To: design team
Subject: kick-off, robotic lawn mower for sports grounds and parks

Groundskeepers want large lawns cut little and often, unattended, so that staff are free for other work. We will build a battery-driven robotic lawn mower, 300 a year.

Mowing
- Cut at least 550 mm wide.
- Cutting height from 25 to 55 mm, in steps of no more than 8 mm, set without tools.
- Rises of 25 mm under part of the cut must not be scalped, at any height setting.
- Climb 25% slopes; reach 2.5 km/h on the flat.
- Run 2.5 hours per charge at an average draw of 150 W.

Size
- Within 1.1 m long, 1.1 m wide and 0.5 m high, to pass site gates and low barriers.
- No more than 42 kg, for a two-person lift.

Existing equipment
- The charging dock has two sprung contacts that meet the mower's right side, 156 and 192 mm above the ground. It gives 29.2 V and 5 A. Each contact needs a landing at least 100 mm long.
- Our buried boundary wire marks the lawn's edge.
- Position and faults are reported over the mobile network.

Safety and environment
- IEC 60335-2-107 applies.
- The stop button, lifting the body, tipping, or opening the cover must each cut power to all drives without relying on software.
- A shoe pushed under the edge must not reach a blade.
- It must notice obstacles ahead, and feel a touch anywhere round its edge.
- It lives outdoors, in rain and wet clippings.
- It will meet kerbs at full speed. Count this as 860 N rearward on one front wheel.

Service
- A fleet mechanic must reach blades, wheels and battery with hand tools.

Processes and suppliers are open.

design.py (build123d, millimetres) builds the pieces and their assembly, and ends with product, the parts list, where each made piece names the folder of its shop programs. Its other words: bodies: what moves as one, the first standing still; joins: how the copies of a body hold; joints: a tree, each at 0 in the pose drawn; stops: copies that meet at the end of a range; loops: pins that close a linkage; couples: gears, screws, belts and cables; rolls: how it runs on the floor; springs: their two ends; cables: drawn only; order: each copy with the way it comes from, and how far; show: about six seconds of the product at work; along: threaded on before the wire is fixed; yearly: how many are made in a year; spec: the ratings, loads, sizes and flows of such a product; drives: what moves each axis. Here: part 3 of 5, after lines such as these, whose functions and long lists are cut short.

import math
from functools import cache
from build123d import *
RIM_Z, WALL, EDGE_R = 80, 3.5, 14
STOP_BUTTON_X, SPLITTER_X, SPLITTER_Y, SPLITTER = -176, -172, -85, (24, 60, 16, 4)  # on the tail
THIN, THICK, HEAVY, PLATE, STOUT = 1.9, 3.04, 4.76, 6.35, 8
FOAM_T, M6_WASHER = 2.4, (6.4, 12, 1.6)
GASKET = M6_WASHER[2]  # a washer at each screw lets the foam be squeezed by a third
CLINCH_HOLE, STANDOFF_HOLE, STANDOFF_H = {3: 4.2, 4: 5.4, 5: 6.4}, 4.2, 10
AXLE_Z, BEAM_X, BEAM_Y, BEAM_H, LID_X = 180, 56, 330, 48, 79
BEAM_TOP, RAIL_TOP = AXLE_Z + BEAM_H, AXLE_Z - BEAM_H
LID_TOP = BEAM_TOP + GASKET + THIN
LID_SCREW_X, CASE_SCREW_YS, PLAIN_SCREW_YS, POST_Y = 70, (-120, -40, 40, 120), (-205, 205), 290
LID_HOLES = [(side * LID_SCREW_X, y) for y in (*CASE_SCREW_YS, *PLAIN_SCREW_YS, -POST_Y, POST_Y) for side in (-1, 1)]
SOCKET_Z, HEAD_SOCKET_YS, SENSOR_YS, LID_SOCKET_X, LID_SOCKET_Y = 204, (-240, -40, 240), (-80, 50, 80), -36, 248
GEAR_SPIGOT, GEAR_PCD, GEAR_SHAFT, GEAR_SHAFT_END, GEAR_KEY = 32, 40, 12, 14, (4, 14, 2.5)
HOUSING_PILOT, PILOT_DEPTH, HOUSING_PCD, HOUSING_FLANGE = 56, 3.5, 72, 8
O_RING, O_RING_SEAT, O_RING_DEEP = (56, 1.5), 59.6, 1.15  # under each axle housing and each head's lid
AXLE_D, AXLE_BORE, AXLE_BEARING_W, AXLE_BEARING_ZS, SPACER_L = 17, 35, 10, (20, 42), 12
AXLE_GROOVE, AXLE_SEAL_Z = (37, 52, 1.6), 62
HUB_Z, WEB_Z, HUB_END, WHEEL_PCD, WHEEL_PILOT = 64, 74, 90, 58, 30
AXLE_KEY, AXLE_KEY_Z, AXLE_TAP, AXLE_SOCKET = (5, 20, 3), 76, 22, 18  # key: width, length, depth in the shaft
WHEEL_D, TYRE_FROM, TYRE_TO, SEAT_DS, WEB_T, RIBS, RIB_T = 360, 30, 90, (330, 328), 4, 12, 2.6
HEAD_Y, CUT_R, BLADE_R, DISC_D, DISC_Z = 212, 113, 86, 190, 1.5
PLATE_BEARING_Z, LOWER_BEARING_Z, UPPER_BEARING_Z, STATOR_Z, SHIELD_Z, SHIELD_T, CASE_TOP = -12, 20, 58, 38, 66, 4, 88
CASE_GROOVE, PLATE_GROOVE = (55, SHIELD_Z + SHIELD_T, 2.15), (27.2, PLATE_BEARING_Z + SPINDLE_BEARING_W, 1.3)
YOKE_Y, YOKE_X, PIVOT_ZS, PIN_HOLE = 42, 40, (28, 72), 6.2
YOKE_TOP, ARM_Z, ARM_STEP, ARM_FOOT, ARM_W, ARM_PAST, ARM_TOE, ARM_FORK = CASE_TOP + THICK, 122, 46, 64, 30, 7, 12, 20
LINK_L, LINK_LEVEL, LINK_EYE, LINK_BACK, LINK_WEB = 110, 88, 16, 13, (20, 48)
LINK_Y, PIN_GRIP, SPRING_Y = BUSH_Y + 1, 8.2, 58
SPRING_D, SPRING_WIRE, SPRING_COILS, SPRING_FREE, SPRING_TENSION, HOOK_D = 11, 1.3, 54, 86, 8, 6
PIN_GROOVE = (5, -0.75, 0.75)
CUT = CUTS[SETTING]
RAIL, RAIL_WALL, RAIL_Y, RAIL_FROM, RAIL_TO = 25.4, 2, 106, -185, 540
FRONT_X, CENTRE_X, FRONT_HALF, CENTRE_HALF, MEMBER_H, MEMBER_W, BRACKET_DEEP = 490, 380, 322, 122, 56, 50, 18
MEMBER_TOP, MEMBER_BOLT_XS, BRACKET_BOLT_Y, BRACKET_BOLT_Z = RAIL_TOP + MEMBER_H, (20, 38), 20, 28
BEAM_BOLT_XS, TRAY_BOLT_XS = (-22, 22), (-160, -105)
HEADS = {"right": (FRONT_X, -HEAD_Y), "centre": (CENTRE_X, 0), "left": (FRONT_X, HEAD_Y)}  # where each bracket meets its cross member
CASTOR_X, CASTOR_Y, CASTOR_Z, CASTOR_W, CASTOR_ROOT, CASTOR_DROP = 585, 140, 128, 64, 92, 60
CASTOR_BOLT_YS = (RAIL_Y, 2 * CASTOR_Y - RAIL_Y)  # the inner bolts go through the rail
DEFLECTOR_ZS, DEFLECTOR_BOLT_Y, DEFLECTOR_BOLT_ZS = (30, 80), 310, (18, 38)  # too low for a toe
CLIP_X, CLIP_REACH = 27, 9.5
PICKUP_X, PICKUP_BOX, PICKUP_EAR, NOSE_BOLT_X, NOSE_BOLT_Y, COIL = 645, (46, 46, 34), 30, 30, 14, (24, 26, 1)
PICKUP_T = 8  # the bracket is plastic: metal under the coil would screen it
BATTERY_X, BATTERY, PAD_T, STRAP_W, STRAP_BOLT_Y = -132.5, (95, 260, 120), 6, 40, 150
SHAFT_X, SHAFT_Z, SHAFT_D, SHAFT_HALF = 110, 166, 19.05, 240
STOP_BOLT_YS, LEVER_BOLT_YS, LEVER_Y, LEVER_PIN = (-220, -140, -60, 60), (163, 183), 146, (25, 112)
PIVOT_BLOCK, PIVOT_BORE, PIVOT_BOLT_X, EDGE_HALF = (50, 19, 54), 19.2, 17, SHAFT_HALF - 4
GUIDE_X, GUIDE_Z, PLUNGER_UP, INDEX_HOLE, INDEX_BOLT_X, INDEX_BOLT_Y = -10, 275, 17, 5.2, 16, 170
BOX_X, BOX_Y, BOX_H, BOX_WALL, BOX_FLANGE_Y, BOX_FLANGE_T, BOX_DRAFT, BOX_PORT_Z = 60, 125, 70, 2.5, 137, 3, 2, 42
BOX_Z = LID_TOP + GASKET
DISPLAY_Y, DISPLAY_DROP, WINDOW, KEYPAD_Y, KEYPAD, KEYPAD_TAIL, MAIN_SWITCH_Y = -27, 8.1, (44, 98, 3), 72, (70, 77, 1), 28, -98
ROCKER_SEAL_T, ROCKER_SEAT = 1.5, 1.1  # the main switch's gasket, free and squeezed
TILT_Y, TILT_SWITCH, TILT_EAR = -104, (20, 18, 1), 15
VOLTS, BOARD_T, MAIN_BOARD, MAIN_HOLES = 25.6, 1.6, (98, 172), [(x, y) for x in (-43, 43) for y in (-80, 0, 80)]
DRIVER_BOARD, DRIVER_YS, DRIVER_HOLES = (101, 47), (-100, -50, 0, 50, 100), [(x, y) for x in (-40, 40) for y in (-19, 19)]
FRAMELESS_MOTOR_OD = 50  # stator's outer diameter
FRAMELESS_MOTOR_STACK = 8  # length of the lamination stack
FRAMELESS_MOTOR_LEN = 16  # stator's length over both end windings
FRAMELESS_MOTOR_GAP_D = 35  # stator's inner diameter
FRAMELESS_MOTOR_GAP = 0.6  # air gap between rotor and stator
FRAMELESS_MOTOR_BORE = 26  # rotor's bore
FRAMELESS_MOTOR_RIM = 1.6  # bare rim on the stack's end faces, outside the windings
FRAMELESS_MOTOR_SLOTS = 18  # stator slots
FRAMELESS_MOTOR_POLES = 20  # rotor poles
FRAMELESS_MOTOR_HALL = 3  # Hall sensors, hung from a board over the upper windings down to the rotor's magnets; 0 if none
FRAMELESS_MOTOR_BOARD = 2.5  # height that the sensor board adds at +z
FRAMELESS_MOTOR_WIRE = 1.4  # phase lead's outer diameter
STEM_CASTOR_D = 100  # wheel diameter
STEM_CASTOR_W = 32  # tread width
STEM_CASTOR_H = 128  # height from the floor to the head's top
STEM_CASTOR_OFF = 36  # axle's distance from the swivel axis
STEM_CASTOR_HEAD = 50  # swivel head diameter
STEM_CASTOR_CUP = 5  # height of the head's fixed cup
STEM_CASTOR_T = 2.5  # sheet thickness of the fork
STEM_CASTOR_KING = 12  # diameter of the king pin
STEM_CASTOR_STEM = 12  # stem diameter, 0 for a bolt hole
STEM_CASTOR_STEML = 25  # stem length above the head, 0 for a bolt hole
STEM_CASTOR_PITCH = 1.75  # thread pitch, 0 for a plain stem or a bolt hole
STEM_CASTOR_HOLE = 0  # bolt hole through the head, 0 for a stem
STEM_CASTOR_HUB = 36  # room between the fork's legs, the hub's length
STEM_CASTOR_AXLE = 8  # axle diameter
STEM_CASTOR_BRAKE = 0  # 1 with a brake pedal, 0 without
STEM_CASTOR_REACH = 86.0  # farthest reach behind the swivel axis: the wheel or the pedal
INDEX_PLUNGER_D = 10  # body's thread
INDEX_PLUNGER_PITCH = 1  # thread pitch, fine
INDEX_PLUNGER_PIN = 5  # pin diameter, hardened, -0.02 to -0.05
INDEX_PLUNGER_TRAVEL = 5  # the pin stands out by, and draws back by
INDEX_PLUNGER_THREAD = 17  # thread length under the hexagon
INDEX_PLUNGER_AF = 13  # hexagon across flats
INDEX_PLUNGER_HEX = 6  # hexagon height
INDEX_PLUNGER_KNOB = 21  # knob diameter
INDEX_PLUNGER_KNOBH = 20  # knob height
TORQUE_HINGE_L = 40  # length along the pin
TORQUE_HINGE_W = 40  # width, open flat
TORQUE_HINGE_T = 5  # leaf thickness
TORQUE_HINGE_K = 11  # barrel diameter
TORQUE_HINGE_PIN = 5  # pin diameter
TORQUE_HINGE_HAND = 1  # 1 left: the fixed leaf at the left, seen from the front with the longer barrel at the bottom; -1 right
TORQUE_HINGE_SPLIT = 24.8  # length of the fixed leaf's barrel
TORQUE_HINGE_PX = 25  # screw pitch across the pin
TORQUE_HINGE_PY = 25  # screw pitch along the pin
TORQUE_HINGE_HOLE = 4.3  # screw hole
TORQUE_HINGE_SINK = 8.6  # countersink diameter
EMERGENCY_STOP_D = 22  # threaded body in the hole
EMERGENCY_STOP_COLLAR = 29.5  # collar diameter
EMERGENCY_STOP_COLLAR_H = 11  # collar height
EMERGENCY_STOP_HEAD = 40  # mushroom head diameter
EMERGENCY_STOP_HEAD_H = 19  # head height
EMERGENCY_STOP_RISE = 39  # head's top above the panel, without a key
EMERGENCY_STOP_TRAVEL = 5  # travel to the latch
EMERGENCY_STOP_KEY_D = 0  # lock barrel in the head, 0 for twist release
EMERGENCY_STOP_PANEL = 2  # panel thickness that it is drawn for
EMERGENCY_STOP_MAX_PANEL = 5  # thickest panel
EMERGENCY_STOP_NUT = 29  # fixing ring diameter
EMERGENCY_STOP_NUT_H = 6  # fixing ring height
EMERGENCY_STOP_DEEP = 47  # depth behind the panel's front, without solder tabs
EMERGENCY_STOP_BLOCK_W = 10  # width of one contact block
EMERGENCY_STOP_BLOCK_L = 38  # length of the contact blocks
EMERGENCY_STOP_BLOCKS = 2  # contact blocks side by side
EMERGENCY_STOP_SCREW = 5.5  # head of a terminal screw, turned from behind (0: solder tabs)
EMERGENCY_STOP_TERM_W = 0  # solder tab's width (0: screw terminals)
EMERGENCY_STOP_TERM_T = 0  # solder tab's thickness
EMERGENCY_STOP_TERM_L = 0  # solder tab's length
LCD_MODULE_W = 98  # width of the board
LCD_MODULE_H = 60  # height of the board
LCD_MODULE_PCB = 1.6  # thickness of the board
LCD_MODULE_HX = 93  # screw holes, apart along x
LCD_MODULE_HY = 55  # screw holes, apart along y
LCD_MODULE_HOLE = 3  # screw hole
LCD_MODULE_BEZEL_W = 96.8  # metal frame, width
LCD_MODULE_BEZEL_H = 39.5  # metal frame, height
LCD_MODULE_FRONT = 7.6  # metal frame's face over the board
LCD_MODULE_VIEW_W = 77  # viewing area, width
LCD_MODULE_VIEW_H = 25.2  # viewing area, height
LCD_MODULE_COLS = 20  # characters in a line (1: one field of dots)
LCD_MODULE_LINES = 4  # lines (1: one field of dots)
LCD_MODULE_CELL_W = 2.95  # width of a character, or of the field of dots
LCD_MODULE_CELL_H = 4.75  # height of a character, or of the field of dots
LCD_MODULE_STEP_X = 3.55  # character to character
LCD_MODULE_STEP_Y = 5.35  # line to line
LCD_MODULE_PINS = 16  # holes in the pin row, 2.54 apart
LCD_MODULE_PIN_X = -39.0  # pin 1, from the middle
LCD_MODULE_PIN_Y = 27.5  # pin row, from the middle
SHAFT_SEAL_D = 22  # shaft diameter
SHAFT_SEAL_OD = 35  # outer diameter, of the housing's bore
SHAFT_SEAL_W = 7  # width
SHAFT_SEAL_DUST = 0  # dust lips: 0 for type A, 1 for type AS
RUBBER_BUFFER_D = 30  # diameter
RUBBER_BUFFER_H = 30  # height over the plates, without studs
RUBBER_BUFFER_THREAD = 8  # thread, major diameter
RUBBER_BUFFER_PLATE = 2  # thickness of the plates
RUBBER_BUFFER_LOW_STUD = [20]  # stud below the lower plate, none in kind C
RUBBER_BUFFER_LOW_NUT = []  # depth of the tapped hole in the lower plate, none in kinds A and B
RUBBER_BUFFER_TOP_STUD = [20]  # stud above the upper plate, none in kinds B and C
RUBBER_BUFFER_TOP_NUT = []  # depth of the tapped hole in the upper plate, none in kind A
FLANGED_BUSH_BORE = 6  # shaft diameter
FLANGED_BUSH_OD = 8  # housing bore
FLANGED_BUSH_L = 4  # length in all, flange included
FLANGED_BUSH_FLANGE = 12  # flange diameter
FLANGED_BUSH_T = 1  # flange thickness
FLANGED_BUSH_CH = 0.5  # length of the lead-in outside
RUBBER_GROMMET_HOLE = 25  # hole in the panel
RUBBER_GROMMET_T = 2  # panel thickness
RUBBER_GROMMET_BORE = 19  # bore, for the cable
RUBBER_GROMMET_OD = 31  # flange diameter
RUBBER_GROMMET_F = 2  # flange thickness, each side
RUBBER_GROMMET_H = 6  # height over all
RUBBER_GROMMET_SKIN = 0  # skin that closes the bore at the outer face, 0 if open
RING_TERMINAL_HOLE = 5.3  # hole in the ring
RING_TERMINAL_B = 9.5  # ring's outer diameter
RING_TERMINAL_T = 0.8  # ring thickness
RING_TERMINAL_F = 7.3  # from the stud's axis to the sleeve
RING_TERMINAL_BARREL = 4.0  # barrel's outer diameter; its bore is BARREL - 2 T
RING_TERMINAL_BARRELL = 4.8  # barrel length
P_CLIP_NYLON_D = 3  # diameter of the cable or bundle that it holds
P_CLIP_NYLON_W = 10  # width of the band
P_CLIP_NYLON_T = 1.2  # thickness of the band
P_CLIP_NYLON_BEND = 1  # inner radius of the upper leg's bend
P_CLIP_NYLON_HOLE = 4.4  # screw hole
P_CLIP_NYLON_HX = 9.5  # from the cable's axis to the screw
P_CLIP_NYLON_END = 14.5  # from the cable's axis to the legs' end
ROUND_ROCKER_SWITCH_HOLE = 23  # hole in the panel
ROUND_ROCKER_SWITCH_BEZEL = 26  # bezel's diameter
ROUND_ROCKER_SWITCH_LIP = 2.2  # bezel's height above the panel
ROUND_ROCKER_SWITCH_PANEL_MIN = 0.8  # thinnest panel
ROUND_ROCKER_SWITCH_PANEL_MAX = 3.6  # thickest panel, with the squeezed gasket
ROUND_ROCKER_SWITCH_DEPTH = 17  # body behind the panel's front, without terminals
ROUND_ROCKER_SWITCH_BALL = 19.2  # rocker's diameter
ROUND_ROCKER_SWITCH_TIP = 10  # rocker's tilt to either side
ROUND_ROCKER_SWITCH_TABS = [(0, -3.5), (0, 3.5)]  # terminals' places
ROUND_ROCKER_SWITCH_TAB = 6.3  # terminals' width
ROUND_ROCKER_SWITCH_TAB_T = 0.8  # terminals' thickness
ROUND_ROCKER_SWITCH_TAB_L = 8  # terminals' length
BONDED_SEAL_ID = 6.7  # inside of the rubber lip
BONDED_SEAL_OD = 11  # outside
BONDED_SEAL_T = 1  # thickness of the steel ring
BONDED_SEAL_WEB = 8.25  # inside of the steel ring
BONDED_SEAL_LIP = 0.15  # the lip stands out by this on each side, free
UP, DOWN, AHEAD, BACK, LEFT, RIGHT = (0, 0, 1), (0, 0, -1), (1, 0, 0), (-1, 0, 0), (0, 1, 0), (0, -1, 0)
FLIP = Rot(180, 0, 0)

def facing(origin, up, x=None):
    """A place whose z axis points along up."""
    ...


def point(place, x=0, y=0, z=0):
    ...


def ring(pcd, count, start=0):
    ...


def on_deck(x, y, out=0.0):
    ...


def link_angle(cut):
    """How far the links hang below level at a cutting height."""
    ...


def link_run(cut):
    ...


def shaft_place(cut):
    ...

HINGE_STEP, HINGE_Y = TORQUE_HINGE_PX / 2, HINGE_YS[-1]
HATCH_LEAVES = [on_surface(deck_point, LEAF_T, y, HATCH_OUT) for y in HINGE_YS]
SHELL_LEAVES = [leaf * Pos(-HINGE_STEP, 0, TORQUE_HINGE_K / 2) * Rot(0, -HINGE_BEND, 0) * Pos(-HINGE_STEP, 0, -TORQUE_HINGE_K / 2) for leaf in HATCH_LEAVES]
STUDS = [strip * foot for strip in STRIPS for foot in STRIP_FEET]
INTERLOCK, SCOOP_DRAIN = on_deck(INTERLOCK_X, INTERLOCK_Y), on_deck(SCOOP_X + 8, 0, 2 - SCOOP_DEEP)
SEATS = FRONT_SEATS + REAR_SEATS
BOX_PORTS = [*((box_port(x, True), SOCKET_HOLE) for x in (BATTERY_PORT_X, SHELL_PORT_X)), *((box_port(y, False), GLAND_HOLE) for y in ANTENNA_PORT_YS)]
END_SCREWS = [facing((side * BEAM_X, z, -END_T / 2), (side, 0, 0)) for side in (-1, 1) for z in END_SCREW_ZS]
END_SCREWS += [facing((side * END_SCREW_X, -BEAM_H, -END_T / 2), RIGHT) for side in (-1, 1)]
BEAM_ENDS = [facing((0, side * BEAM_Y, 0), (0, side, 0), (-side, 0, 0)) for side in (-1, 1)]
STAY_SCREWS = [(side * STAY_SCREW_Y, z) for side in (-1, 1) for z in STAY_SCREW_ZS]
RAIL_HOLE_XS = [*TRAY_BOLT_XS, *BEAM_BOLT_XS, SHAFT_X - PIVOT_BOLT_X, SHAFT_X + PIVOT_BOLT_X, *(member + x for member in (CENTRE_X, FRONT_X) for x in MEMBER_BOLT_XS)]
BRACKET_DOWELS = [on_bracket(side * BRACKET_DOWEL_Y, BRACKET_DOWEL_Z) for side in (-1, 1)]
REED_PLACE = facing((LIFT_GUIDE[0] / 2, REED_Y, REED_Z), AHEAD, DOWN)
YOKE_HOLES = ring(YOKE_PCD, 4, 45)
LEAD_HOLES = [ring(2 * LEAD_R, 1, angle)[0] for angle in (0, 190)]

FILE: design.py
def make_frameless_motor_windings():
    tall = (FRAMELESS_MOTOR_LEN - FRAMELESS_MOTOR_STACK) / 2
    outer, inner = FRAMELESS_MOTOR_OD / 2 - FRAMELESS_MOTOR_RIM, FRAMELESS_MOTOR_GAP_D / 2 + 1.3
    with BuildPart() as windings:
        for z in (-tall / 2, FRAMELESS_MOTOR_STACK + tall / 2):
            with Locations((0, 0, z)):
                Cylinder(outer, tall)
                Cylinder(inner, tall, mode=Mode.SUBTRACT)
        ends = windings.edges().filter_by(GeomType.CIRCLE).group_by(Axis.Z)
        chamfer(ends[0] + ends[-1], tall * 0.3)
        for z in (-tall, FRAMELESS_MOTOR_STACK + tall):
            with Locations((0, 0, z)):
                with PolarLocations((outer + inner) / 2, FRAMELESS_MOTOR_SLOTS):
                    Box(outer - inner + 2, 0.5 + FRAMELESS_MOTOR_OD / 150, tall * 1.5, mode=Mode.SUBTRACT)  # between the coils
    return windings.part


def make_frameless_motor_rotor():
    outer = FRAMELESS_MOTOR_GAP_D / 2 - FRAMELESS_MOTOR_GAP
    with BuildPart() as rotor:
        with Locations((0, 0, FRAMELESS_MOTOR_STACK / 2)):
            Cylinder(outer, FRAMELESS_MOTOR_STACK + 4)  # the magnets stand 2 mm out at each end
            Cylinder(FRAMELESS_MOTOR_BORE / 2, FRAMELESS_MOTOR_STACK + 4, mode=Mode.SUBTRACT)
            with PolarLocations(outer, FRAMELESS_MOTOR_POLES):
                Box((outer - FRAMELESS_MOTOR_BORE / 2) * 1.1, 0.5, FRAMELESS_MOTOR_STACK + 4, mode=Mode.SUBTRACT)  # between the magnets
    return rotor.part


def make_frameless_motor_leads():
    top = (FRAMELESS_MOTOR_LEN + FRAMELESS_MOTOR_STACK) / 2
    mid = (FRAMELESS_MOTOR_OD / 2 - FRAMELESS_MOTOR_RIM + FRAMELESS_MOTOR_GAP_D / 2 + 1.3) / 2
    with BuildPart() as leads:
        for k in (-1, 0, 1):  # three phases; the first 4 mm
            with Locations(Location((0, 0, 0), (0, 0, 180 + (k + 0.5) * 360 / FRAMELESS_MOTOR_SLOTS)) * Location((mid, 0, top + 2))):
                Cylinder(FRAMELESS_MOTOR_WIRE / 2, 4)
        if FRAMELESS_MOTOR_HALL:
            with BuildPart(mode=Mode.ADD):
                with Locations((0, 0, top + 0.6)):
                    Cylinder(mid + 2, 1.2)
                    Cylinder(FRAMELESS_MOTOR_GAP_D / 2 + 0.4, 1.2, mode=Mode.SUBTRACT)
                    Box(FRAMELESS_MOTOR_OD, FRAMELESS_MOTOR_OD, 9, align=(Align.MAX, Align.CENTER, Align.CENTER), mode=Mode.SUBTRACT)
                for k in (-1, 0, 1):  # the sensors reach down beside the magnets' ends, 120 electrical degrees apart
                    with Locations(Location((0, 0, 0), (0, 0, k * 240 / FRAMELESS_MOTOR_POLES)) * Location((FRAMELESS_MOTOR_GAP_D / 2 + 0.65, 0,
                        FRAMELESS_MOTOR_STACK + 0.2))):
                        Box(1, 2.8, top + 0.8 - FRAMELESS_MOTOR_STACK, align=(Align.CENTER, Align.CENTER, Align.MIN))
                for k in (-2, -1, 0, 1, 2):
                    with Locations((mid, k * 1.4, top + FRAMELESS_MOTOR_BOARD / 2)):
                        Box(1.2, 1.2, FRAMELESS_MOTOR_BOARD)  # pads of the five thin sensor leads
    return leads.part


def make_stem_castor_head():
    down = (Align.CENTER, Align.CENTER, Align.MAX)
    with BuildPart() as head:
        Cylinder(STEM_CASTOR_HEAD / 2, STEM_CASTOR_CUP, align=down)
        fillet(head.edges().sort_by(Axis.Z)[-1], STEM_CASTOR_CUP * 0.5)
        Cylinder(STEM_CASTOR_KING / 2, STEM_CASTOR_CUP + STEM_CASTOR_T + 2.4, align=down)
        with Locations((0, 0, -STEM_CASTOR_CUP - STEM_CASTOR_T - 0.4)):
            Cylinder(STEM_CASTOR_KING / 2 + 2.5, 2, align=down)  # the king pin's riveted end, under the fork
        if STEM_CASTOR_HOLE:
            Cylinder(STEM_CASTOR_HOLE / 2, 3 * STEM_CASTOR_H, mode=Mode.SUBTRACT)
        else:
            Cylinder(STEM_CASTOR_STEM / 2, STEM_CASTOR_STEML, align=(Align.CENTER, Align.CENTER, Align.MIN))
            chamfer(head.edges().sort_by(Axis.Z)[-1], 1)
            if not STEM_CASTOR_PITCH:  # groove of the spring ring
                with Locations((0, 0, STEM_CASTOR_STEML * 0.7)):
                    Torus(STEM_CASTOR_STEM / 2 + 0.4, 1, mode=Mode.SUBTRACT)
    return head.part


def make_stem_castor_fork():
    top = -STEM_CASTOR_CUP - 0.2
    axle = STEM_CASTOR_D / 2 - STEM_CASTOR_H
    with BuildPart() as fork:
        with BuildSketch(Plane.XY.offset(top)):
            Circle(STEM_CASTOR_HEAD / 2)
            Rectangle(STEM_CASTOR_HEAD * 0.7, STEM_CASTOR_HUB + 2 * STEM_CASTOR_T)
        extrude(amount=-STEM_CASTOR_T)
        for s in (-1, 1):  # the legs trail back to the axle
            with BuildSketch(Plane.XZ.offset(s * (STEM_CASTOR_HUB + STEM_CASTOR_T) / 2)):
                with Locations((0, top - STEM_CASTOR_T / 2)):
                    Rectangle(STEM_CASTOR_HEAD * 0.7, STEM_CASTOR_T)
                with Locations((STEM_CASTOR_OFF, axle)):
                    Circle(STEM_CASTOR_AXLE * 1.3)
                make_hull()
            extrude(amount=STEM_CASTOR_T / 2, both=True)
        if STEM_CASTOR_BRAKE:  # the pedal lies over the wheel, drawn released
            with BuildSketch(Plane.XZ):
                with Locations((STEM_CASTOR_OFF, axle)):
                    Circle(STEM_CASTOR_D / 2 + 4.5)
                    Circle(STEM_CASTOR_D / 2 + 2, mode=Mode.SUBTRACT)
                    with Locations((0, STEM_CASTOR_D / 2)):
                        Rectangle(STEM_CASTOR_D * 0.54, STEM_CASTOR_D * 0.3, mode=Mode.INTERSECT)
                with Locations((STEM_CASTOR_REACH, axle + STEM_CASTOR_D * 0.42 + 1.5)):
                    Rectangle(STEM_CASTOR_REACH - STEM_CASTOR_OFF - STEM_CASTOR_D * 0.25, 3, align=(Align.MAX, Align.MIN))
            extrude(amount=STEM_CASTOR_HUB / 2, both=True)
        with Locations(Location((STEM_CASTOR_OFF, 0, axle), (90, 0, 0))):
            Cylinder(STEM_CASTOR_AXLE / 2, STEM_CASTOR_HUB + 2 * STEM_CASTOR_T)
            Cylinder(STEM_CASTOR_AXLE * 0.85, STEM_CASTOR_HUB + 2 * STEM_CASTOR_T + STEM_CASTOR_AXLE * 0.8)  # axle heads
            Cylinder(STEM_CASTOR_AXLE * 0.85, STEM_CASTOR_HUB, mode=Mode.SUBTRACT)
            Cylinder(STEM_CASTOR_AXLE / 2, STEM_CASTOR_HUB)
        Cylinder(STEM_CASTOR_KING / 2 + 0.1, 2 * (STEM_CASTOR_CUP + STEM_CASTOR_T + 0.2), mode=Mode.SUBTRACT)
    return fork.part


def make_stem_castor_wheel():
    with BuildPart() as wheel:
        with Locations(Location((STEM_CASTOR_OFF, 0, STEM_CASTOR_D / 2 - STEM_CASTOR_H), (90, 0, 0))):
            Cylinder(STEM_CASTOR_D / 2, STEM_CASTOR_W)
            fillet(wheel.edges().filter_by(GeomType.CIRCLE), STEM_CASTOR_W * 0.2)
            Cylinder(STEM_CASTOR_D * 0.37, STEM_CASTOR_W, mode=Mode.SUBTRACT)
            Cylinder(STEM_CASTOR_D * 0.37, STEM_CASTOR_W * 0.5)  # the wheel's web, set in from the tread
            Cylinder(STEM_CASTOR_AXLE * 1.15, STEM_CASTOR_HUB - 0.4)
            Cylinder(STEM_CASTOR_AXLE / 2 + 0.1, STEM_CASTOR_HUB, mode=Mode.SUBTRACT)
    return wheel.part


def make_index_plunger_body():
    with BuildPart() as body:
        Cylinder(INDEX_PLUNGER_D / 2, INDEX_PLUNGER_THREAD, align=(Align.CENTER, Align.CENTER, Align.MAX))
        chamfer(body.edges().group_by(Axis.Z)[0], 0.6 * INDEX_PLUNGER_PITCH)
        with BuildSketch():
            RegularPolygon(INDEX_PLUNGER_AF / 2, 6, major_radius=False)
        extrude(amount=INDEX_PLUNGER_HEX)
        Cylinder(INDEX_PLUNGER_PIN / 2 + 0.03, 4 * INDEX_PLUNGER_THREAD, mode=Mode.SUBTRACT)
    return body.part


def make_index_plunger_plunger():
    low, r = INDEX_PLUNGER_HEX + 0.3, INDEX_PLUNGER_KNOB / 2  # the knob's underside
    with BuildPart() as plunger:
        with Locations((0, 0, -INDEX_PLUNGER_THREAD - INDEX_PLUNGER_TRAVEL)):
            Cylinder(INDEX_PLUNGER_PIN / 2, INDEX_PLUNGER_THREAD + INDEX_PLUNGER_TRAVEL + low + 1, align=(Align.CENTER, Align.CENTER, Align.MIN))
        chamfer(plunger.edges().group_by(Axis.Z)[0], 0.08 * INDEX_PLUNGER_PIN)
        with BuildSketch(Plane.XZ):
            with BuildLine():
                neck = Spline((0.62 * r, low), (0.94 * r, low + 0.55 * INDEX_PLUNGER_KNOBH), tangents=((-0.1, 1), (1, 0.9)))
                rim = ThreePointArc(neck @ 1, (r, low + 0.65 * INDEX_PLUNGER_KNOBH), (0.93 * r, low + 0.76 * INDEX_PLUNGER_KNOBH))
                crown = Spline(rim @ 1, (0, low + INDEX_PLUNGER_KNOBH), tangents=((-0.6, 0.5), (-1, 0)))
                Polyline(crown @ 1, (0, low), neck @ 0)
            make_face()
        revolve(axis=Axis.Z)
    return plunger.part


def torque_hinge_helper(side, low, high):
    """A leaf whose barrel reaches from low to high along the pin."""
    inner = TORQUE_HINGE_K / 2 + 0.3
    with BuildPart() as leaf:
        with Locations((side * (TORQUE_HINGE_W / 2 + inner) / 2, 0, TORQUE_HINGE_T / 2)):
            Box(TORQUE_HINGE_W / 2 - inner, TORQUE_HINGE_L, TORQUE_HINGE_T)
        fillet(leaf.edges().filter_by(Axis.Z).sort_by(lambda e: side * e.center().X)[-2:], 3)
        chamfer(leaf.faces().sort_by(Axis.Z)[-1].edges().sort_by(lambda e: side * e.center().X)[1:], 0.6)
        with Locations((side * (inner + 0.1) / 2, (low + high) / 2, TORQUE_HINGE_T / 2)):
            Box(inner + 0.1, high - low, TORQUE_HINGE_T)
        with Locations(Location((0, (low + high) / 2, TORQUE_HINGE_K / 2), (90, 0, 0))):
            Cylinder(TORQUE_HINGE_K / 2, high - low)
            Cylinder(TORQUE_HINGE_PIN / 2 + 0.02, high - low, mode=Mode.SUBTRACT)
        with Locations((side * TORQUE_HINGE_PX / 2, -TORQUE_HINGE_PY / 2, TORQUE_HINGE_T), (side * TORQUE_HINGE_PX / 2, TORQUE_HINGE_PY / 2, TORQUE_HINGE_T)):
            CounterSinkHole(TORQUE_HINGE_HOLE / 2, TORQUE_HINGE_SINK / 2, counter_sink_angle=90)
    return leaf.part


def make_torque_hinge_fixed_leaf():
    return torque_hinge_helper(-TORQUE_HINGE_HAND, -TORQUE_HINGE_L / 2, TORQUE_HINGE_SPLIT - TORQUE_HINGE_L / 2)


def make_torque_hinge_moving_leaf():
    return torque_hinge_helper(TORQUE_HINGE_HAND, TORQUE_HINGE_SPLIT - TORQUE_HINGE_L / 2 + 0.2, TORQUE_HINGE_L / 2)


def make_torque_hinge_pin():
    with BuildPart() as pin:
        with Locations(Location((0, 0, TORQUE_HINGE_K / 2), (90, 0, 0))):
            Cylinder(TORQUE_HINGE_PIN / 2, TORQUE_HINGE_L - 1)  # held in the fixed leaf; the moving one rubs on it
    return pin.part


def make_emergency_stop_body():
    with BuildPart() as body:
        Cylinder(EMERGENCY_STOP_COLLAR / 2, EMERGENCY_STOP_COLLAR_H, align=(Align.CENTER, Align.CENTER, Align.MIN))
        fillet(body.edges().group_by(Axis.Z)[-1], 1.2)
        Cylinder(EMERGENCY_STOP_D / 2, EMERGENCY_STOP_MAX_PANEL + EMERGENCY_STOP_NUT_H + 2, rotation=(180, 0, 0), align=(Align.CENTER, Align.CENTER, Align.MIN))
        with Locations((0, 0, EMERGENCY_STOP_COLLAR_H)):
            Cylinder(0.41 * EMERGENCY_STOP_D + 0.15, 2 * EMERGENCY_STOP_TRAVEL + 2, mode=Mode.SUBTRACT)  # the head's stem slides here
    return body.part


def make_emergency_stop_head():
    with BuildPart() as head:
        with Locations((0, 0, EMERGENCY_STOP_RISE - EMERGENCY_STOP_HEAD_H / 2)):
            Cylinder(EMERGENCY_STOP_HEAD / 2, EMERGENCY_STOP_HEAD_H)
        fillet(head.edges().group_by(Axis.Z)[-1], 0.5 * EMERGENCY_STOP_HEAD_H)
        fillet(head.edges().group_by(Axis.Z)[0], 1.5)
        with Locations((0, 0, EMERGENCY_STOP_COLLAR_H - 0.8)):
            Cylinder(0.41 * EMERGENCY_STOP_D, EMERGENCY_STOP_RISE - EMERGENCY_STOP_COLLAR_H - 2, align=(Align.CENTER, Align.CENTER, Align.MIN))
        if EMERGENCY_STOP_KEY_D:
            with Locations((0, 0, EMERGENCY_STOP_RISE - 1)):
                Cylinder(EMERGENCY_STOP_KEY_D / 2, 5, align=(Align.CENTER, Align.CENTER, Align.MIN))
            with Locations((0, 0, EMERGENCY_STOP_RISE + 4)):
                Box(2, 0.55 * EMERGENCY_STOP_KEY_D, 6, mode=Mode.SUBTRACT)  # keyway
        else:
            with BuildSketch(Plane.XY.offset(EMERGENCY_STOP_RISE)):  # arrows that show the way to turn
                for a in (0, 120, 240):
                    SlotArc(CenterArc((0, 0), 0.19 * EMERGENCY_STOP_HEAD, a, 60), 0.035 * EMERGENCY_STOP_HEAD)
                    with Locations(Location((0.19 * EMERGENCY_STOP_HEAD * math.cos(math.radians(a)), 0.19 * EMERGENCY_STOP_HEAD * math.sin(math.radians(a)), 0),
                                            (0, 0, a + 30))):
                        RegularPolygon(0.07 * EMERGENCY_STOP_HEAD, 3)
            extrude(amount=-0.7, mode=Mode.SUBTRACT)
    return head.part


def make_emergency_stop_nut():
    with BuildPart() as nut:
        with Locations((0, 0, -EMERGENCY_STOP_PANEL - EMERGENCY_STOP_NUT_H / 2)):
            Cylinder(EMERGENCY_STOP_NUT / 2, EMERGENCY_STOP_NUT_H)
            with PolarLocations(EMERGENCY_STOP_NUT / 2, 12):
                Cylinder(0.05 * EMERGENCY_STOP_NUT, EMERGENCY_STOP_NUT_H, mode=Mode.SUBTRACT)
            Cylinder(EMERGENCY_STOP_D / 2, EMERGENCY_STOP_NUT_H, mode=Mode.SUBTRACT)
    return nut.part

def make_emergency_stop_contacts():
    top = -EMERGENCY_STOP_MAX_PANEL - EMERGENCY_STOP_NUT_H - 2
    with BuildPart() as contacts:
        with Locations((0, 0, top - 3)):
            Box(EMERGENCY_STOP_COLLAR, EMERGENCY_STOP_COLLAR, 6)  # coupling on the body's end
        fillet(contacts.edges().filter_by(Axis.Z), 2)
        with Locations((0, 0, (top - 6 - EMERGENCY_STOP_DEEP) / 2)):
            with GridLocations(EMERGENCY_STOP_BLOCK_W, 0, EMERGENCY_STOP_BLOCKS, 1):
                Box(EMERGENCY_STOP_BLOCK_W - 0.3, EMERGENCY_STOP_BLOCK_L, EMERGENCY_STOP_DEEP + top - 6)
        if EMERGENCY_STOP_SCREW:
            with GridLocations(EMERGENCY_STOP_BLOCK_W, EMERGENCY_STOP_BLOCK_L, EMERGENCY_STOP_BLOCKS, 2):
                with Locations((0, 0, 8 - EMERGENCY_STOP_DEEP)):
                    Box(4.5, 12, 4.5, mode=Mode.SUBTRACT)  # the wire goes in at the block's end
            with GridLocations(EMERGENCY_STOP_BLOCK_W, EMERGENCY_STOP_BLOCK_L - 10, EMERGENCY_STOP_BLOCKS, 2):
                with Locations((0, 0, -EMERGENCY_STOP_DEEP)):
                    Cylinder(EMERGENCY_STOP_SCREW / 2 + 0.5, 6, mode=Mode.SUBTRACT)
                with Locations((0, 0, 2.2 - EMERGENCY_STOP_DEEP)):
                    Cylinder(EMERGENCY_STOP_SCREW / 2, 2.4)  # terminal screw, sunk
                with Locations((0, 0, 1 - EMERGENCY_STOP_DEEP)):
                    Box(EMERGENCY_STOP_SCREW, 1, 1.6, mode=Mode.SUBTRACT)
        else:
            with Locations((0, 0, -EMERGENCY_STOP_DEEP - EMERGENCY_STOP_TERM_L / 2)):
                with GridLocations(EMERGENCY_STOP_BLOCK_W, EMERGENCY_STOP_BLOCK_L - 1.6 * EMERGENCY_STOP_TERM_W, EMERGENCY_STOP_BLOCKS, 2):
                    Box(EMERGENCY_STOP_TERM_W, EMERGENCY_STOP_TERM_T, EMERGENCY_STOP_TERM_L)
    return contacts.part


def make_lcd_module_board():
    with BuildPart() as board:
        with Locations((0, 0, -LCD_MODULE_PCB / 2)):
            Box(LCD_MODULE_W, LCD_MODULE_H, LCD_MODULE_PCB)
        with GridLocations(LCD_MODULE_HX, LCD_MODULE_HY, 2, 2):
            Hole(LCD_MODULE_HOLE / 2)
        with Locations(*[(LCD_MODULE_PIN_X + 2.54 * i, LCD_MODULE_PIN_Y, 0) for i in range(LCD_MODULE_PINS)]):
            Hole(0.5)
    return board.part


def make_lcd_module_bezel():
    with BuildPart() as bezel:
        with Locations((0, 0, LCD_MODULE_FRONT / 2)):
            Box(LCD_MODULE_BEZEL_W, LCD_MODULE_BEZEL_H, LCD_MODULE_FRONT)
        with Locations((0, 0, LCD_MODULE_FRONT / 2 - 0.25)):
            Box(LCD_MODULE_BEZEL_W - 1, LCD_MODULE_BEZEL_H - 1, LCD_MODULE_FRONT - 0.5, mode=Mode.SUBTRACT)
        with Locations((0, 0, LCD_MODULE_FRONT)):
            Box(LCD_MODULE_VIEW_W, LCD_MODULE_VIEW_H, 2, mode=Mode.SUBTRACT)
    return bezel.part


def make_lcd_module_screen():
    with BuildPart() as screen:
        with Locations((0, 0, LCD_MODULE_FRONT / 2 - 0.25)):
            Box(LCD_MODULE_BEZEL_W - 1, LCD_MODULE_BEZEL_H - 1, LCD_MODULE_FRONT - 0.5)  # the glass and the light guide behind it
        with Locations((0, 0, LCD_MODULE_FRONT - 0.5)):
            with GridLocations(LCD_MODULE_STEP_X, LCD_MODULE_STEP_Y, LCD_MODULE_COLS, LCD_MODULE_LINES):
                Box(LCD_MODULE_CELL_W, LCD_MODULE_CELL_H, 0.5)
    return screen.part


def make_shaft_seal_seal():
    r, h, w = SHAFT_SEAL_D / 2, (SHAFT_SEAL_OD - SHAFT_SEAL_D) / 2, SHAFT_SEAL_W  # h is the room between shaft and housing
    ring = [(0.93, 0), (1, 0.1), (1, 0.9), (0.93, 1), (0.76, 1), (0.72, 0.95), (0.72, 0.28)]
    # the lip touches the shaft at 0.72 of the width: steep (45 deg) on the oil side, shallow (25 deg) on the air side
    lip = [(0.3, 0.28), (0.25, 0.42), (0.3, 0.56), (0.3, 0.76), (0.36, 0.8), (0.36, 0.88), (0.3, 0.95), (0.23, 0.95), (0, 0.72), (0.205, 0.28), (0.22, 0)]
    with BuildPart() as seal:
        with BuildSketch(Plane.XZ):
            with BuildLine():
                Polyline(*[(r + a * h, b * w) for a, b in ring], *[(r + a * w, b * w) for a, b in lip], close=True)
            make_face()
            with Locations((r + 0.34 * w, 0.66 * w)):
                Circle(0.07 * w)  # the garter spring, in its groove, a little to the air side of the edge
            if SHAFT_SEAL_DUST:
                with BuildLine():
                    Polyline(*[(r + a * w, b * w) for a, b in [(0.25, 0.02), (0.25, 0.2), (0, 0.1), (0, 0.04)]], close=True)
                make_face()
        revolve(axis=Axis.Z)
    return seal.part


def rubber_buffer_helper(studs, nuts):
    low = (Align.CENTER, Align.CENTER, Align.MIN)
    with BuildPart() as plate:
        Cylinder(RUBBER_BUFFER_D / 2 - 0.3, RUBBER_BUFFER_PLATE, align=low)
        for length in studs:
            with Locations((0, 0, -length)):
                Cylinder(RUBBER_BUFFER_THREAD / 2, length + 0.1, align=low)
            chamfer(plate.faces().sort_by(Axis.Z)[0].edges(), 0.12 * RUBBER_BUFFER_THREAD)
        for depth in nuts:  # a closed bush, riveted in the plate and buried in the rubber
            Cylinder(0.78 * RUBBER_BUFFER_THREAD, depth + 1, align=low)
            Cylinder(RUBBER_BUFFER_THREAD / 2, depth, align=low, mode=Mode.SUBTRACT)
    return plate.part


def make_rubber_buffer_lower_plate():
    return rubber_buffer_helper(RUBBER_BUFFER_LOW_STUD, RUBBER_BUFFER_LOW_NUT)


def make_rubber_buffer_rubber_body():
    with BuildPart() as rubber:
        with Locations((0, 0, RUBBER_BUFFER_H / 2)):
            Cylinder(RUBBER_BUFFER_D / 2, RUBBER_BUFFER_H - 2 * RUBBER_BUFFER_PLATE)
        for depth in RUBBER_BUFFER_LOW_NUT:
            Cylinder(0.78 * RUBBER_BUFFER_THREAD + 0.02, 2 * depth + 2.04, mode=Mode.SUBTRACT)
        for depth in RUBBER_BUFFER_TOP_NUT:
            with Locations((0, 0, RUBBER_BUFFER_H)):
                Cylinder(0.78 * RUBBER_BUFFER_THREAD + 0.02, 2 * depth + 2.04, mode=Mode.SUBTRACT)
    return rubber.part


def make_rubber_buffer_upper_plate():
    with BuildPart() as plate:
        with Locations(Location((0, 0, RUBBER_BUFFER_H), (180, 0, 0))):
            add(rubber_buffer_helper(RUBBER_BUFFER_TOP_STUD, RUBBER_BUFFER_TOP_NUT))
    return plate.part


def make_flanged_bush_bush():
    with BuildPart() as bush:
        with Locations((0, 0, FLANGED_BUSH_T - FLANGED_BUSH_L)):
            Cylinder(FLANGED_BUSH_OD / 2, FLANGED_BUSH_L, align=(Align.CENTER, Align.CENTER, Align.MIN))
        chamfer(bush.edges().filter_by(GeomType.CIRCLE).sort_by(Axis.Z)[0], FLANGED_BUSH_CH, FLANGED_BUSH_CH * math.tan(math.radians(30)),
                reference=bush.faces().filter_by(GeomType.CYLINDER)[0])
        Cylinder(FLANGED_BUSH_FLANGE / 2, FLANGED_BUSH_T, align=(Align.CENTER, Align.CENTER, Align.MIN))
        Cylinder(FLANGED_BUSH_BORE / 2, 3 * FLANGED_BUSH_L, mode=Mode.SUBTRACT)
        rims = bush.edges().filter_by(GeomType.CIRCLE)
        chamfer(rims.group_by(Axis.Z)[-1].sort_by(SortBy.RADIUS)[0], 0.3 * FLANGED_BUSH_T)
        fillet(rims.group_by(Axis.Z)[-1].sort_by(SortBy.RADIUS)[-1], 0.2 * FLANGED_BUSH_T)
    return bush.part


def circlip(seat, thickness, lug, width, hole, gap):
    outer = seat[0] / 2  # it presses on the groove's floor
    reach, across = outer - lug + hole, gap / 2 + hole  # a plier hole from the middle of the ring, and of the gap
    turn = math.asin(across / reach)
    with BuildPart() as clip:
        with BuildSketch() as flat:
            Circle(outer + width)
            with Locations((0, -0.2 * width)):
                Circle(outer - 0.8 * width, mode=Mode.SUBTRACT)  # off centre: the ring thins towards its lugs
            with Locations(Location((0, 0, 0), (0, 0, math.degrees(turn)))):
                with Locations((-gap / 4, -outer)):
                    Rectangle(2 * hole + gap / 2, 2 * lug)
            mirror(about=Plane.YZ)
            Circle(outer, mode=Mode.INTERSECT)
            Rectangle(gap, 2 * outer, align=(Align.CENTER, Align.MAX), mode=Mode.SUBTRACT)
            fillet(flat.vertices(), 0.2 * width)
            with Locations(*[(side * across, -reach * math.cos(turn)) for side in (-1, 1)]):
                Circle(hole / 2, mode=Mode.SUBTRACT)  # for the pliers
        extrude(amount=thickness)
    return clip.part


def make_rubber_grommet_grommet():
    with BuildPart() as grommet:
        with Locations((0, 0, RUBBER_GROMMET_F / 2), (0, 0, -RUBBER_GROMMET_T - RUBBER_GROMMET_F / 2)):
            Cylinder(RUBBER_GROMMET_OD / 2, RUBBER_GROMMET_F)
        fillet(grommet.edges(), 0.4 * RUBBER_GROMMET_F)
        with Locations((0, 0, -RUBBER_GROMMET_T / 2)):
            Cylinder(RUBBER_GROMMET_HOLE / 2, RUBBER_GROMMET_T)  # the groove that the panel sits in
        with Locations((0, 0, RUBBER_GROMMET_F - RUBBER_GROMMET_SKIN)):
            Cylinder(RUBBER_GROMMET_BORE / 2, RUBBER_GROMMET_H - RUBBER_GROMMET_SKIN, align=(Align.CENTER, Align.CENTER, Align.MAX), mode=Mode.SUBTRACT)
        rims = grommet.edges().filter_by(GeomType.CIRCLE).filter_by(lambda e: abs(e.radius - RUBBER_GROMMET_BORE / 2) < 0.01).sort_by(Axis.Z)
        fillet(rims[:1] if RUBBER_GROMMET_SKIN else rims, 0.2 * RUBBER_GROMMET_F)
    return grommet.part


def make_ring_terminal_terminal():
    with BuildPart() as terminal:
        with BuildSketch():
            Circle(RING_TERMINAL_B / 2)
            with Locations((RING_TERMINAL_F / 2 - 0.1, 0)):
                Rectangle(RING_TERMINAL_F - 0.2, 0.85 * RING_TERMINAL_BARREL)  # the neck, which runs into the barrel
            Circle(RING_TERMINAL_HOLE / 2, mode=Mode.SUBTRACT)
        extrude(amount=RING_TERMINAL_T)
        with BuildSketch(Plane.YZ.offset(RING_TERMINAL_F - 0.8)):
            with Locations((0, RING_TERMINAL_BARREL / 2)):
                Circle(RING_TERMINAL_BARREL / 2)
                Circle(RING_TERMINAL_BARREL / 2 - RING_TERMINAL_T, mode=Mode.SUBTRACT)
        extrude(amount=RING_TERMINAL_BARRELL)
    return terminal.part


def make_p_clip_nylon_band():
    r, b = P_CLIP_NYLON_D / 2 + P_CLIP_NYLON_T / 2, P_CLIP_NYLON_BEND + P_CLIP_NYLON_T / 2  # to the middle of the band: the loop, the upper leg's bend
    zl, zu = r + P_CLIP_NYLON_T / 2, 1.5 * P_CLIP_NYLON_T + 0.2
    fall = math.asin((zl - zu - b) / (r + b))
    xb = (r + b) * math.cos(fall)
    deg = math.degrees(fall)
    with BuildPart() as band:
        with BuildLine(Plane.XZ) as path:
            Line((P_CLIP_NYLON_END, P_CLIP_NYLON_T / 2), (0, P_CLIP_NYLON_T / 2))
            CenterArc((0, zl), r, -90, -270 - deg)
            CenterArc((xb, zu + b), b, 180 - deg, 90 + deg)
            Line((xb, zu), (P_CLIP_NYLON_END, zu))
        with BuildSketch(Plane(origin=(P_CLIP_NYLON_END, 0, P_CLIP_NYLON_T / 2), x_dir=(0, 1, 0), z_dir=(-1, 0, 0))):
            Rectangle(P_CLIP_NYLON_W, P_CLIP_NYLON_T)
        sweep(path=path.line)
        with Locations((P_CLIP_NYLON_HX, 0)):
            Cylinder(P_CLIP_NYLON_HOLE / 2, 10, mode=Mode.SUBTRACT)
        fillet(band.edges().filter_by(Axis.Z).group_by(Axis.X)[-1], 0.4 * P_CLIP_NYLON_W)  # the legs' rounded ends
    return band.part


def make_round_rocker_switch_body():
    r, down = ROUND_ROCKER_SWITCH_HOLE / 2 - 0.15, (Align.CENTER, Align.CENTER, Align.MAX)
    with BuildPart() as body:
        Cylinder(ROUND_ROCKER_SWITCH_BEZEL / 2, ROUND_ROCKER_SWITCH_LIP, align=(Align.CENTER, Align.CENTER, Align.MIN))
        fillet(body.edges().group_by(Axis.Z)[-1], ROUND_ROCKER_SWITCH_LIP / 2)
        Cylinder(r, ROUND_ROCKER_SWITCH_DEPTH, align=down)
        with BuildSketch(Plane.XZ):
            for s in (-1, 1):
                with BuildLine():
                    Polyline((s * (r - 1), -ROUND_ROCKER_SWITCH_PANEL_MIN), (s * (r - 0.15), -ROUND_ROCKER_SWITCH_PANEL_MAX),
                             (s * (r + 0.9), -ROUND_ROCKER_SWITCH_PANEL_MAX - 0.4), (s * (r - 0.2), -ROUND_ROCKER_SWITCH_DEPTH + 1),
                             (s * (r - 1), -ROUND_ROCKER_SWITCH_DEPTH + 1), close=True)
                make_face()
        extrude(amount=2.5, both=True)  # sprung wings, as they sit behind the thickest panel
        Sphere(ROUND_ROCKER_SWITCH_BALL / 2 + 0.2, mode=Mode.SUBTRACT)  # the seat that the rocker tips in
        with Locations(*[(x, y, 0.5 - ROUND_ROCKER_SWITCH_DEPTH) for x, y in ROUND_ROCKER_SWITCH_TABS]):
            Box(ROUND_ROCKER_SWITCH_TAB, ROUND_ROCKER_SWITCH_TAB_T, ROUND_ROCKER_SWITCH_TAB_L + 0.5, align=down)
        with Locations(*[Location((x, y, 3 - ROUND_ROCKER_SWITCH_DEPTH - ROUND_ROCKER_SWITCH_TAB_L), (90, 0, 0)) for x, y in ROUND_ROCKER_SWITCH_TABS]):
            Cylinder(ROUND_ROCKER_SWITCH_TAB / 6, 2, mode=Mode.SUBTRACT)
    return body.part


def make_round_rocker_switch_rocker():
    r, up = ROUND_ROCKER_SWITCH_BALL / 2, ROUND_ROCKER_SWITCH_LIP - 0.2
    with BuildPart() as rocker:
        with Locations(Location((0, 0, 0), (ROUND_ROCKER_SWITCH_TIP, 0, 0))):
            Sphere(r)  # a ball cut to a rocker, so that it tips in its seat without a gap
            with Locations((0, 0, -r / 2)):
                Box(2 * r, 2 * r, r, align=(Align.CENTER, Align.CENTER, Align.MAX), mode=Mode.SUBTRACT)
            for side, align in ((1, Align.MIN), (-1, Align.MAX)):
                with Locations(Location((0, 0, up), (side * ROUND_ROCKER_SWITCH_TIP, 0, 0))):
                    Box(3 * r, 3 * r, 2 * r, align=(Align.CENTER, align, Align.MIN), mode=Mode.SUBTRACT)
            with Locations(Location((0, 0, up), (ROUND_ROCKER_SWITCH_TIP, 0, 0))):
                with Locations((0, r / 2, 0)):
                    Box(r / 12, r / 3, 0.4, mode=Mode.SUBTRACT)  # I
            with Locations(Location((0, 0, up), (-ROUND_ROCKER_SWITCH_TIP, 0, 0))):
                with Locations((0, -r / 2, 0)):
                    Torus(r / 6, r / 24, mode=Mode.SUBTRACT)  # O
    return rocker.part


def make_bonded_seal_ring():
    with BuildPart() as ring:
        with BuildSketch():
            Circle(BONDED_SEAL_OD / 2)
            Circle(BONDED_SEAL_WEB / 2, mode=Mode.SUBTRACT)
        extrude(amount=BONDED_SEAL_T)
    return ring.part


def make_bonded_seal_lip():
    r, w = BONDED_SEAL_ID / 2, BONDED_SEAL_WEB / 2 - 0.01
    with BuildPart() as lip:
        with BuildSketch(Plane.XZ):  # highest near the bore, sloping to the steel
            Polygon((r, 0.3 * BONDED_SEAL_T), (r + 0.25 * (w - r), -BONDED_SEAL_LIP), (r + 0.5 * (w - r), -BONDED_SEAL_LIP), (w, 0), (w, BONDED_SEAL_T),
                    (r + 0.5 * (w - r), BONDED_SEAL_T + BONDED_SEAL_LIP), (r + 0.25 * (w - r), BONDED_SEAL_T + BONDED_SEAL_LIP), (r, 0.7 * BONDED_SEAL_T), align=None)
        revolve(axis=Axis.Z)
    return lip.part


# Where the copies stand


def within(units, *places):
    return [unit * place for unit in units for place in places]


def spots(points, z, turn=Rot()):
    return [Pos(x, y, z) * turn for x, y in points]


def up(z, turn=Rot()):
    return Pos(0, 0, z) * turn


SIDES = {"right": -1, "left": 1}
AXLES = [up(AXLE_Z) * end for end in BEAM_ENDS]
CASTORS = [Pos(CASTOR_X, side * CASTOR_Y, CASTOR_Z) for side in SIDES.values()]
BRACKETS = [Pos(x - BRACKET_DEEP, y, LINK_LEVEL + PIVOT_ZS[0]) for x, y in HEADS.values()]
HEAD_PLACES = [Pos(x - BRACKET_DEEP - link_run(CUT), y, CUT) for x, y in HEADS.values()]
LINKS = within(BRACKETS, *(up(z - PIVOT_ZS[0], Rot(0, -link_angle(CUT), 0)) for z in PIVOT_ZS))
BLADES = [Rot(0, 0, 120 * k) * Pos(BLADE_R, 0, 0) for k in range(3)]
SHAFT, ROD_Y = shaft_place(CUT), LEVER_Y - (LINK_Y - YOKE_Y - THICK)
PLUNGER = facing((GUIDE_X, ROD_Y + 0.4 + INDEX_PLUNGER_THREAD, GUIDE_Z + PLUNGER_UP), LEFT)
PICKUP = Pos(PICKUP_X, 0, RAIL_TOP + THICK + PICKUP_T)
BOX, BOX_TOP, BOX_POSTS_Z = up(BOX_Z), BOX_Z + BOX_H, BOX_Z + BOX_H - BOX_WALL - DISPLAY_DROP
DISPLAY, MAIN_SWITCH = Pos(0, DISPLAY_Y, BOX_POSTS_Z) * Rot(0, 0, 90), Pos(0, MAIN_SWITCH_Y, BOX_TOP + ROCKER_SEAT)
BOX_PLACES = [BOX * place for place, _ in BOX_PORTS]
MAIN_Z, DRIVER_Z = BEAM_TOP + GASKET + STANDOFF_H, RAIL_TOP + STANDOFF_H
DRIVER_SCREWS = [(x, y + board) for board in DRIVER_YS for x, y in DRIVER_HOLES]
HEAD_SOCKETS, BEAM_SOCKETS = ([facing((BEAM_X, y, SOCKET_Z), AHEAD) for y in ys] for ys in (HEAD_SOCKET_YS, SENSOR_YS))
LID_SOCKETS = spots([(LID_SOCKET_X, side * LID_SOCKET_Y) for side in SIDES.values()], LID_TOP)
LIFT_SWITCHES, INTERLOCK_SWITCH = within(SEATS, REED_PLACE), INTERLOCK * up(-WALL - 0.1, FLIP)
CLIPS = [Pos(x + CLIP_X, y, MEMBER_TOP) * Rot(0, 0, -90) for x, y in (*((CENTRE_X, y) for y in SENSOR_YS), (FRONT_X, SENSOR_YS[1]))]
MOVING_LEAVES, FIXED_LEAVES = within(HATCH_LEAVES, Pos(-HINGE_STEP, 0, 0)), within(SHELL_LEAVES, Pos(HINGE_STEP, 0, 0))
HINGE_SCREW_Z = TORQUE_HINGE_T + (2.24 * 4 - TORQUE_HINGE_SINK) / 2
SPLITTER_PLACE = on_deck(SPLITTER_X, SPLITTER_Y, -WALL - 0.1) * FLIP
STUD_NUT_Z = -WALL - 1.1 - 2.5  # a terminal lies between two nuts, not on the plastic
TERMINALS = within(STUDS[::2], up(STUD_NUT_Z, Rot(0, 180, 0)))
# A pivot stands on the far face of the leg that carries it and points toward the pin's head: low right, low left, high right, high left
PIVOTS = [facing((0, side * YOKE_Y, z), (0, side, 0), (side, 0, 0)) for z in (0, PIVOT_ZS[1] - PIVOT_ZS[0]) for side in SIDES.values()]
HEAD_PIVOTS, HEIGHT_PIVOTS = within([up(PIVOT_ZS[0])], *PIVOTS), [SHAFT * facing((LEVER_PIN[0], LEVER_Y + THICK, LEVER_PIN[1]), RIGHT),
    facing((GUIDE_X, LEVER_Y + THICK, GUIDE_Z), RIGHT)]
ON_PIVOT = {"clip": up(PIN_GROOVE[1] + PIN_GROOVE[2] - 0.7), "nut": FLIP, "bush": up(LINK_Y - YOKE_Y, FLIP)}
SPRING_ENDS = [(point(head, 0, SPRING_Y, PIVOT_ZS[0]), point(bracket, 0, SPRING_Y, PIVOT_ZS[1] - PIVOT_ZS[0])) for head, bracket in zip(HEAD_PLACES, BRACKETS)]
SPRINGS = [facing(low + (high - low).normalized() * HOOK_D / 2, high - low, LEFT) for low, high in SPRING_ENDS]


def across_rails(xs):
    return [(x, side * RAIL_Y) for x in xs for side in SIDES.values()]


def lid_holes(ys):
    return [hole for hole in LID_HOLES if hole[1] in ys]


RAIL_FOOT = RAIL_TOP - RAIL
MEMBER_BOLTS = across_rails([CENTRE_X + x for x in MEMBER_BOLT_XS])
BLOCK_BOLTS = across_rails((SHAFT_X - PIVOT_BOLT_X, SHAFT_X + PIVOT_BOLT_X))
BRACKET_BOLTS = [facing((x - THICK, y + side * BRACKET_BOLT_Y, RAIL_TOP + BRACKET_BOLT_Z), BACK) for x, y in HEADS.values() for side in SIDES.values()]
DEFLECTOR_BOLTS = [facing((FRONT_X - PLATE, side * DEFLECTOR_BOLT_Y, RAIL_TOP + z), BACK) for side in SIDES.values() for z in DEFLECTOR_BOLT_ZS]
STAY_BOLTS = [facing((BEAM_X, y, z), AHEAD) for y, z in STAY_SCREWS]
INNER_BOLTS, OUTER_BOLTS = ([(FRONT_X + x, side * y) for side in SIDES.values() for x in MEMBER_BOLT_XS] for y in CASTOR_BOLT_YS)
NOSE_BOLTS = spots([(FRONT_X + NOSE_BOLT_X, side * NOSE_BOLT_Y) for side in SIDES.values()], RAIL_TOP, FLIP)
TILT_BOLTS = [(side * TILT_EAR, TILT_Y) for side in (-1, 1)]
STRAP_BOLTS, PICKUP_BOLTS = [(BATTERY_X, side * STRAP_BOLT_Y) for side in SIDES.values()], [(PICKUP_X, side * PICKUP_EAR) for side in SIDES.values()]
INDEX_BOLTS = [(GUIDE_X + side * INDEX_BOLT_X, INDEX_BOLT_Y) for side in (-1, 1)]

AT = {
    # The frame
    "Drive beam": [up(AXLE_Z)],
    "End plate": AXLES,
    "End screw": within(AXLES, *END_SCREWS),
    "Beam nut": spots(LID_HOLES, BEAM_TOP - THICK, FLIP),
    "Stay nut": within(STAY_BOLTS, up(-THICK, FLIP)),
    "Beam standoff": spots(DRIVER_SCREWS, RAIL_TOP),
    "Rail": spots(across_rails([0]), RAIL_TOP - RAIL / 2),
    "Rail sleeve": spots(across_rails(RAIL_HOLE_XS), RAIL_FOOT + RAIL_WALL),
    "Bolt seal ring": spots(across_rails(BEAM_BOLT_XS), RAIL_TOP + THICK),
    "Bolt seal lip": spots(across_rails(BEAM_BOLT_XS), RAIL_TOP + THICK),
    "Beam bolt": spots(across_rails(BEAM_BOLT_XS), RAIL_TOP + THICK + BONDED_SEAL_T),
    "Tray bolt": spots(across_rails(TRAY_BOLT_XS), RAIL_TOP + THIN),
    "Rail nut": spots(across_rails(BEAM_BOLT_XS + TRAY_BOLT_XS), RAIL_FOOT, FLIP),
    "Centre member": [Pos(CENTRE_X, 0, RAIL_TOP)],
    "Front member": [Pos(FRONT_X, 0, RAIL_TOP)],
    "Member bolt": spots(MEMBER_BOLTS, RAIL_FOOT, FLIP),
    "Member nut": spots(MEMBER_BOLTS, RAIL_TOP + THICK),
    "Member clinch nut": within(CLIPS, Pos(CLIP_REACH, 0, -THICK) * FLIP),
    "Head bracket": BRACKETS,
    "Bracket dowel": within(BRACKETS, *within(BRACKET_DOWELS, up(-THICK))),
    "Right deflector": [Pos()],
    "Left deflector": [Pos()],
    "Web bolt": BRACKET_BOLTS,
    "Deflector bolt": DEFLECTOR_BOLTS,
    "Stay screw": within(STAY_BOLTS, up(PLATE)),
    "Web nut": within(BRACKET_BOLTS, up(-2 * THICK, FLIP)) + within(DEFLECTOR_BOLTS, up(-THICK - PLATE, FLIP)),
    "Castor bracket": CASTORS,
    "Castor sleeve": spots(INNER_BOLTS + OUTER_BOLTS, RAIL_TOP + THICK),
    "Castor rail bolt": spots(INNER_BOLTS, RAIL_FOOT, FLIP),
    "Castor bracket bolt": spots(OUTER_BOLTS, RAIL_TOP, FLIP),
    "Castor bracket nut": spots(INNER_BOLTS + OUTER_BOLTS, MEMBER_TOP + STOUT),
    "Castor head": within(CASTORS, Rot(0, 0, 180)),
    "Castor fork": within(CASTORS, Rot(0, 0, 180)),
    "Castor wheel": within(CASTORS, Rot(0, 0, 180)),
    "Castor nut": within(CASTORS, up(STOUT)),
    "Beam gasket": [up(BEAM_TOP)],
    "Beam gasket washer": spots(LID_HOLES, BEAM_TOP),
    "Beam lid": [up(BEAM_TOP + GASKET)],
    "Lid standoff": spots(MAIN_HOLES, BEAM_TOP + GASKET),
    "Lid nut": spots(INDEX_BOLTS, BEAM_TOP + GASKET, FLIP),
    "Lid screw": spots(lid_holes(PLAIN_SCREW_YS), LID_TOP),
    "Rear post": spots([(0, side * POST_Y) for side in SIDES.values()], LID_TOP),
    "Post screw": spots(lid_holes((-POST_Y, POST_Y)), LID_TOP + THICK),
    # The wheel drives
    "Gearbox case": AXLES,
    "Gearbox output": AXLES,
    "Wheel motor stator": AXLES,
    "Wheel motor rotor": AXLES,
    "Gearbox screw": within(AXLES, *spots(ring(GEAR_PCD, 4, 45), -PILOT_DEPTH)),
    "Housing O-ring": within(AXLES, up(-O_RING_DEEP / 2)),
    "Axle housing": AXLES,
    "Housing screw": within(AXLES, *spots(ring(HOUSING_PCD, 6), HOUSING_FLANGE)),
    "Stub axle": AXLES,
    "Axle bearing inner": within(AXLES, *map(up, AXLE_BEARING_ZS)),
    "Axle bearing outer": within(AXLES, *map(up, AXLE_BEARING_ZS)),
    "Axle spacer": within(AXLES, *(up(z + AXLE_BEARING_W) for z in AXLE_BEARING_ZS)),
    "Axle circlip": within(AXLES, up(AXLE_GROOVE[1])),
    "Axle seal": within(AXLES, up(AXLE_SEAL_Z, FLIP)),
    "Axle key": within(AXLES, facing((AXLE_D / 2 - AXLE_KEY[2], 0, AXLE_KEY_Z), AHEAD, UP)),
    "Wheel hub": AXLES,
    "Axle washer": within(AXLES, up(HUB_END)),
    "Axle screw": within(AXLES, up(HUB_END + 4)),
    "Wheel": AXLES,
    "Tyre": AXLES,
    "Wheel washer": within(AXLES, *spots(ring(WHEEL_PCD, 4, 45), WEB_Z + WEB_T)),
    "Wheel screw": within(AXLES, *spots(ring(WHEEL_PCD, 4, 45), WEB_Z + WEB_T + M6_WASHER[2])),
    # The cutting heads
    "Head case": HEAD_PLACES,
    "Disc motor stack": within(HEAD_PLACES, up(STATOR_Z)),
    "Disc motor windings": within(HEAD_PLACES, up(STATOR_Z)),
    "Disc motor leads": within(HEAD_PLACES, up(STATOR_Z)),
    "Disc motor rotor": within(HEAD_PLACES, up(STATOR_Z)),
    "Spindle": HEAD_PLACES,
    "Spindle bearing inner": within(HEAD_PLACES, up(LOWER_BEARING_Z), up(UPPER_BEARING_Z)),
    "Spindle bearing outer": within(HEAD_PLACES, up(LOWER_BEARING_Z), up(UPPER_BEARING_Z)),
    "Bearing shield": HEAD_PLACES,
    "Lead bush": within(HEAD_PLACES, *spots(LEAD_HOLES, SHIELD_Z + SHIELD_T, FLIP)),
    "Shield circlip": within(HEAD_PLACES, up(CASE_GROOVE[1])),
    "Lid O-ring": within(HEAD_PLACES, up(CASE_TOP - O_RING_DEEP / 2)),
    "Head yoke": HEAD_PLACES,
    "Head gland": within(HEAD_PLACES, up(YOKE_TOP)),
    "Head gland nut": within(HEAD_PLACES, up(CASE_TOP, FLIP)),
    "Yoke screw": within(HEAD_PLACES, *spots(YOKE_HOLES[::3], YOKE_TOP)),
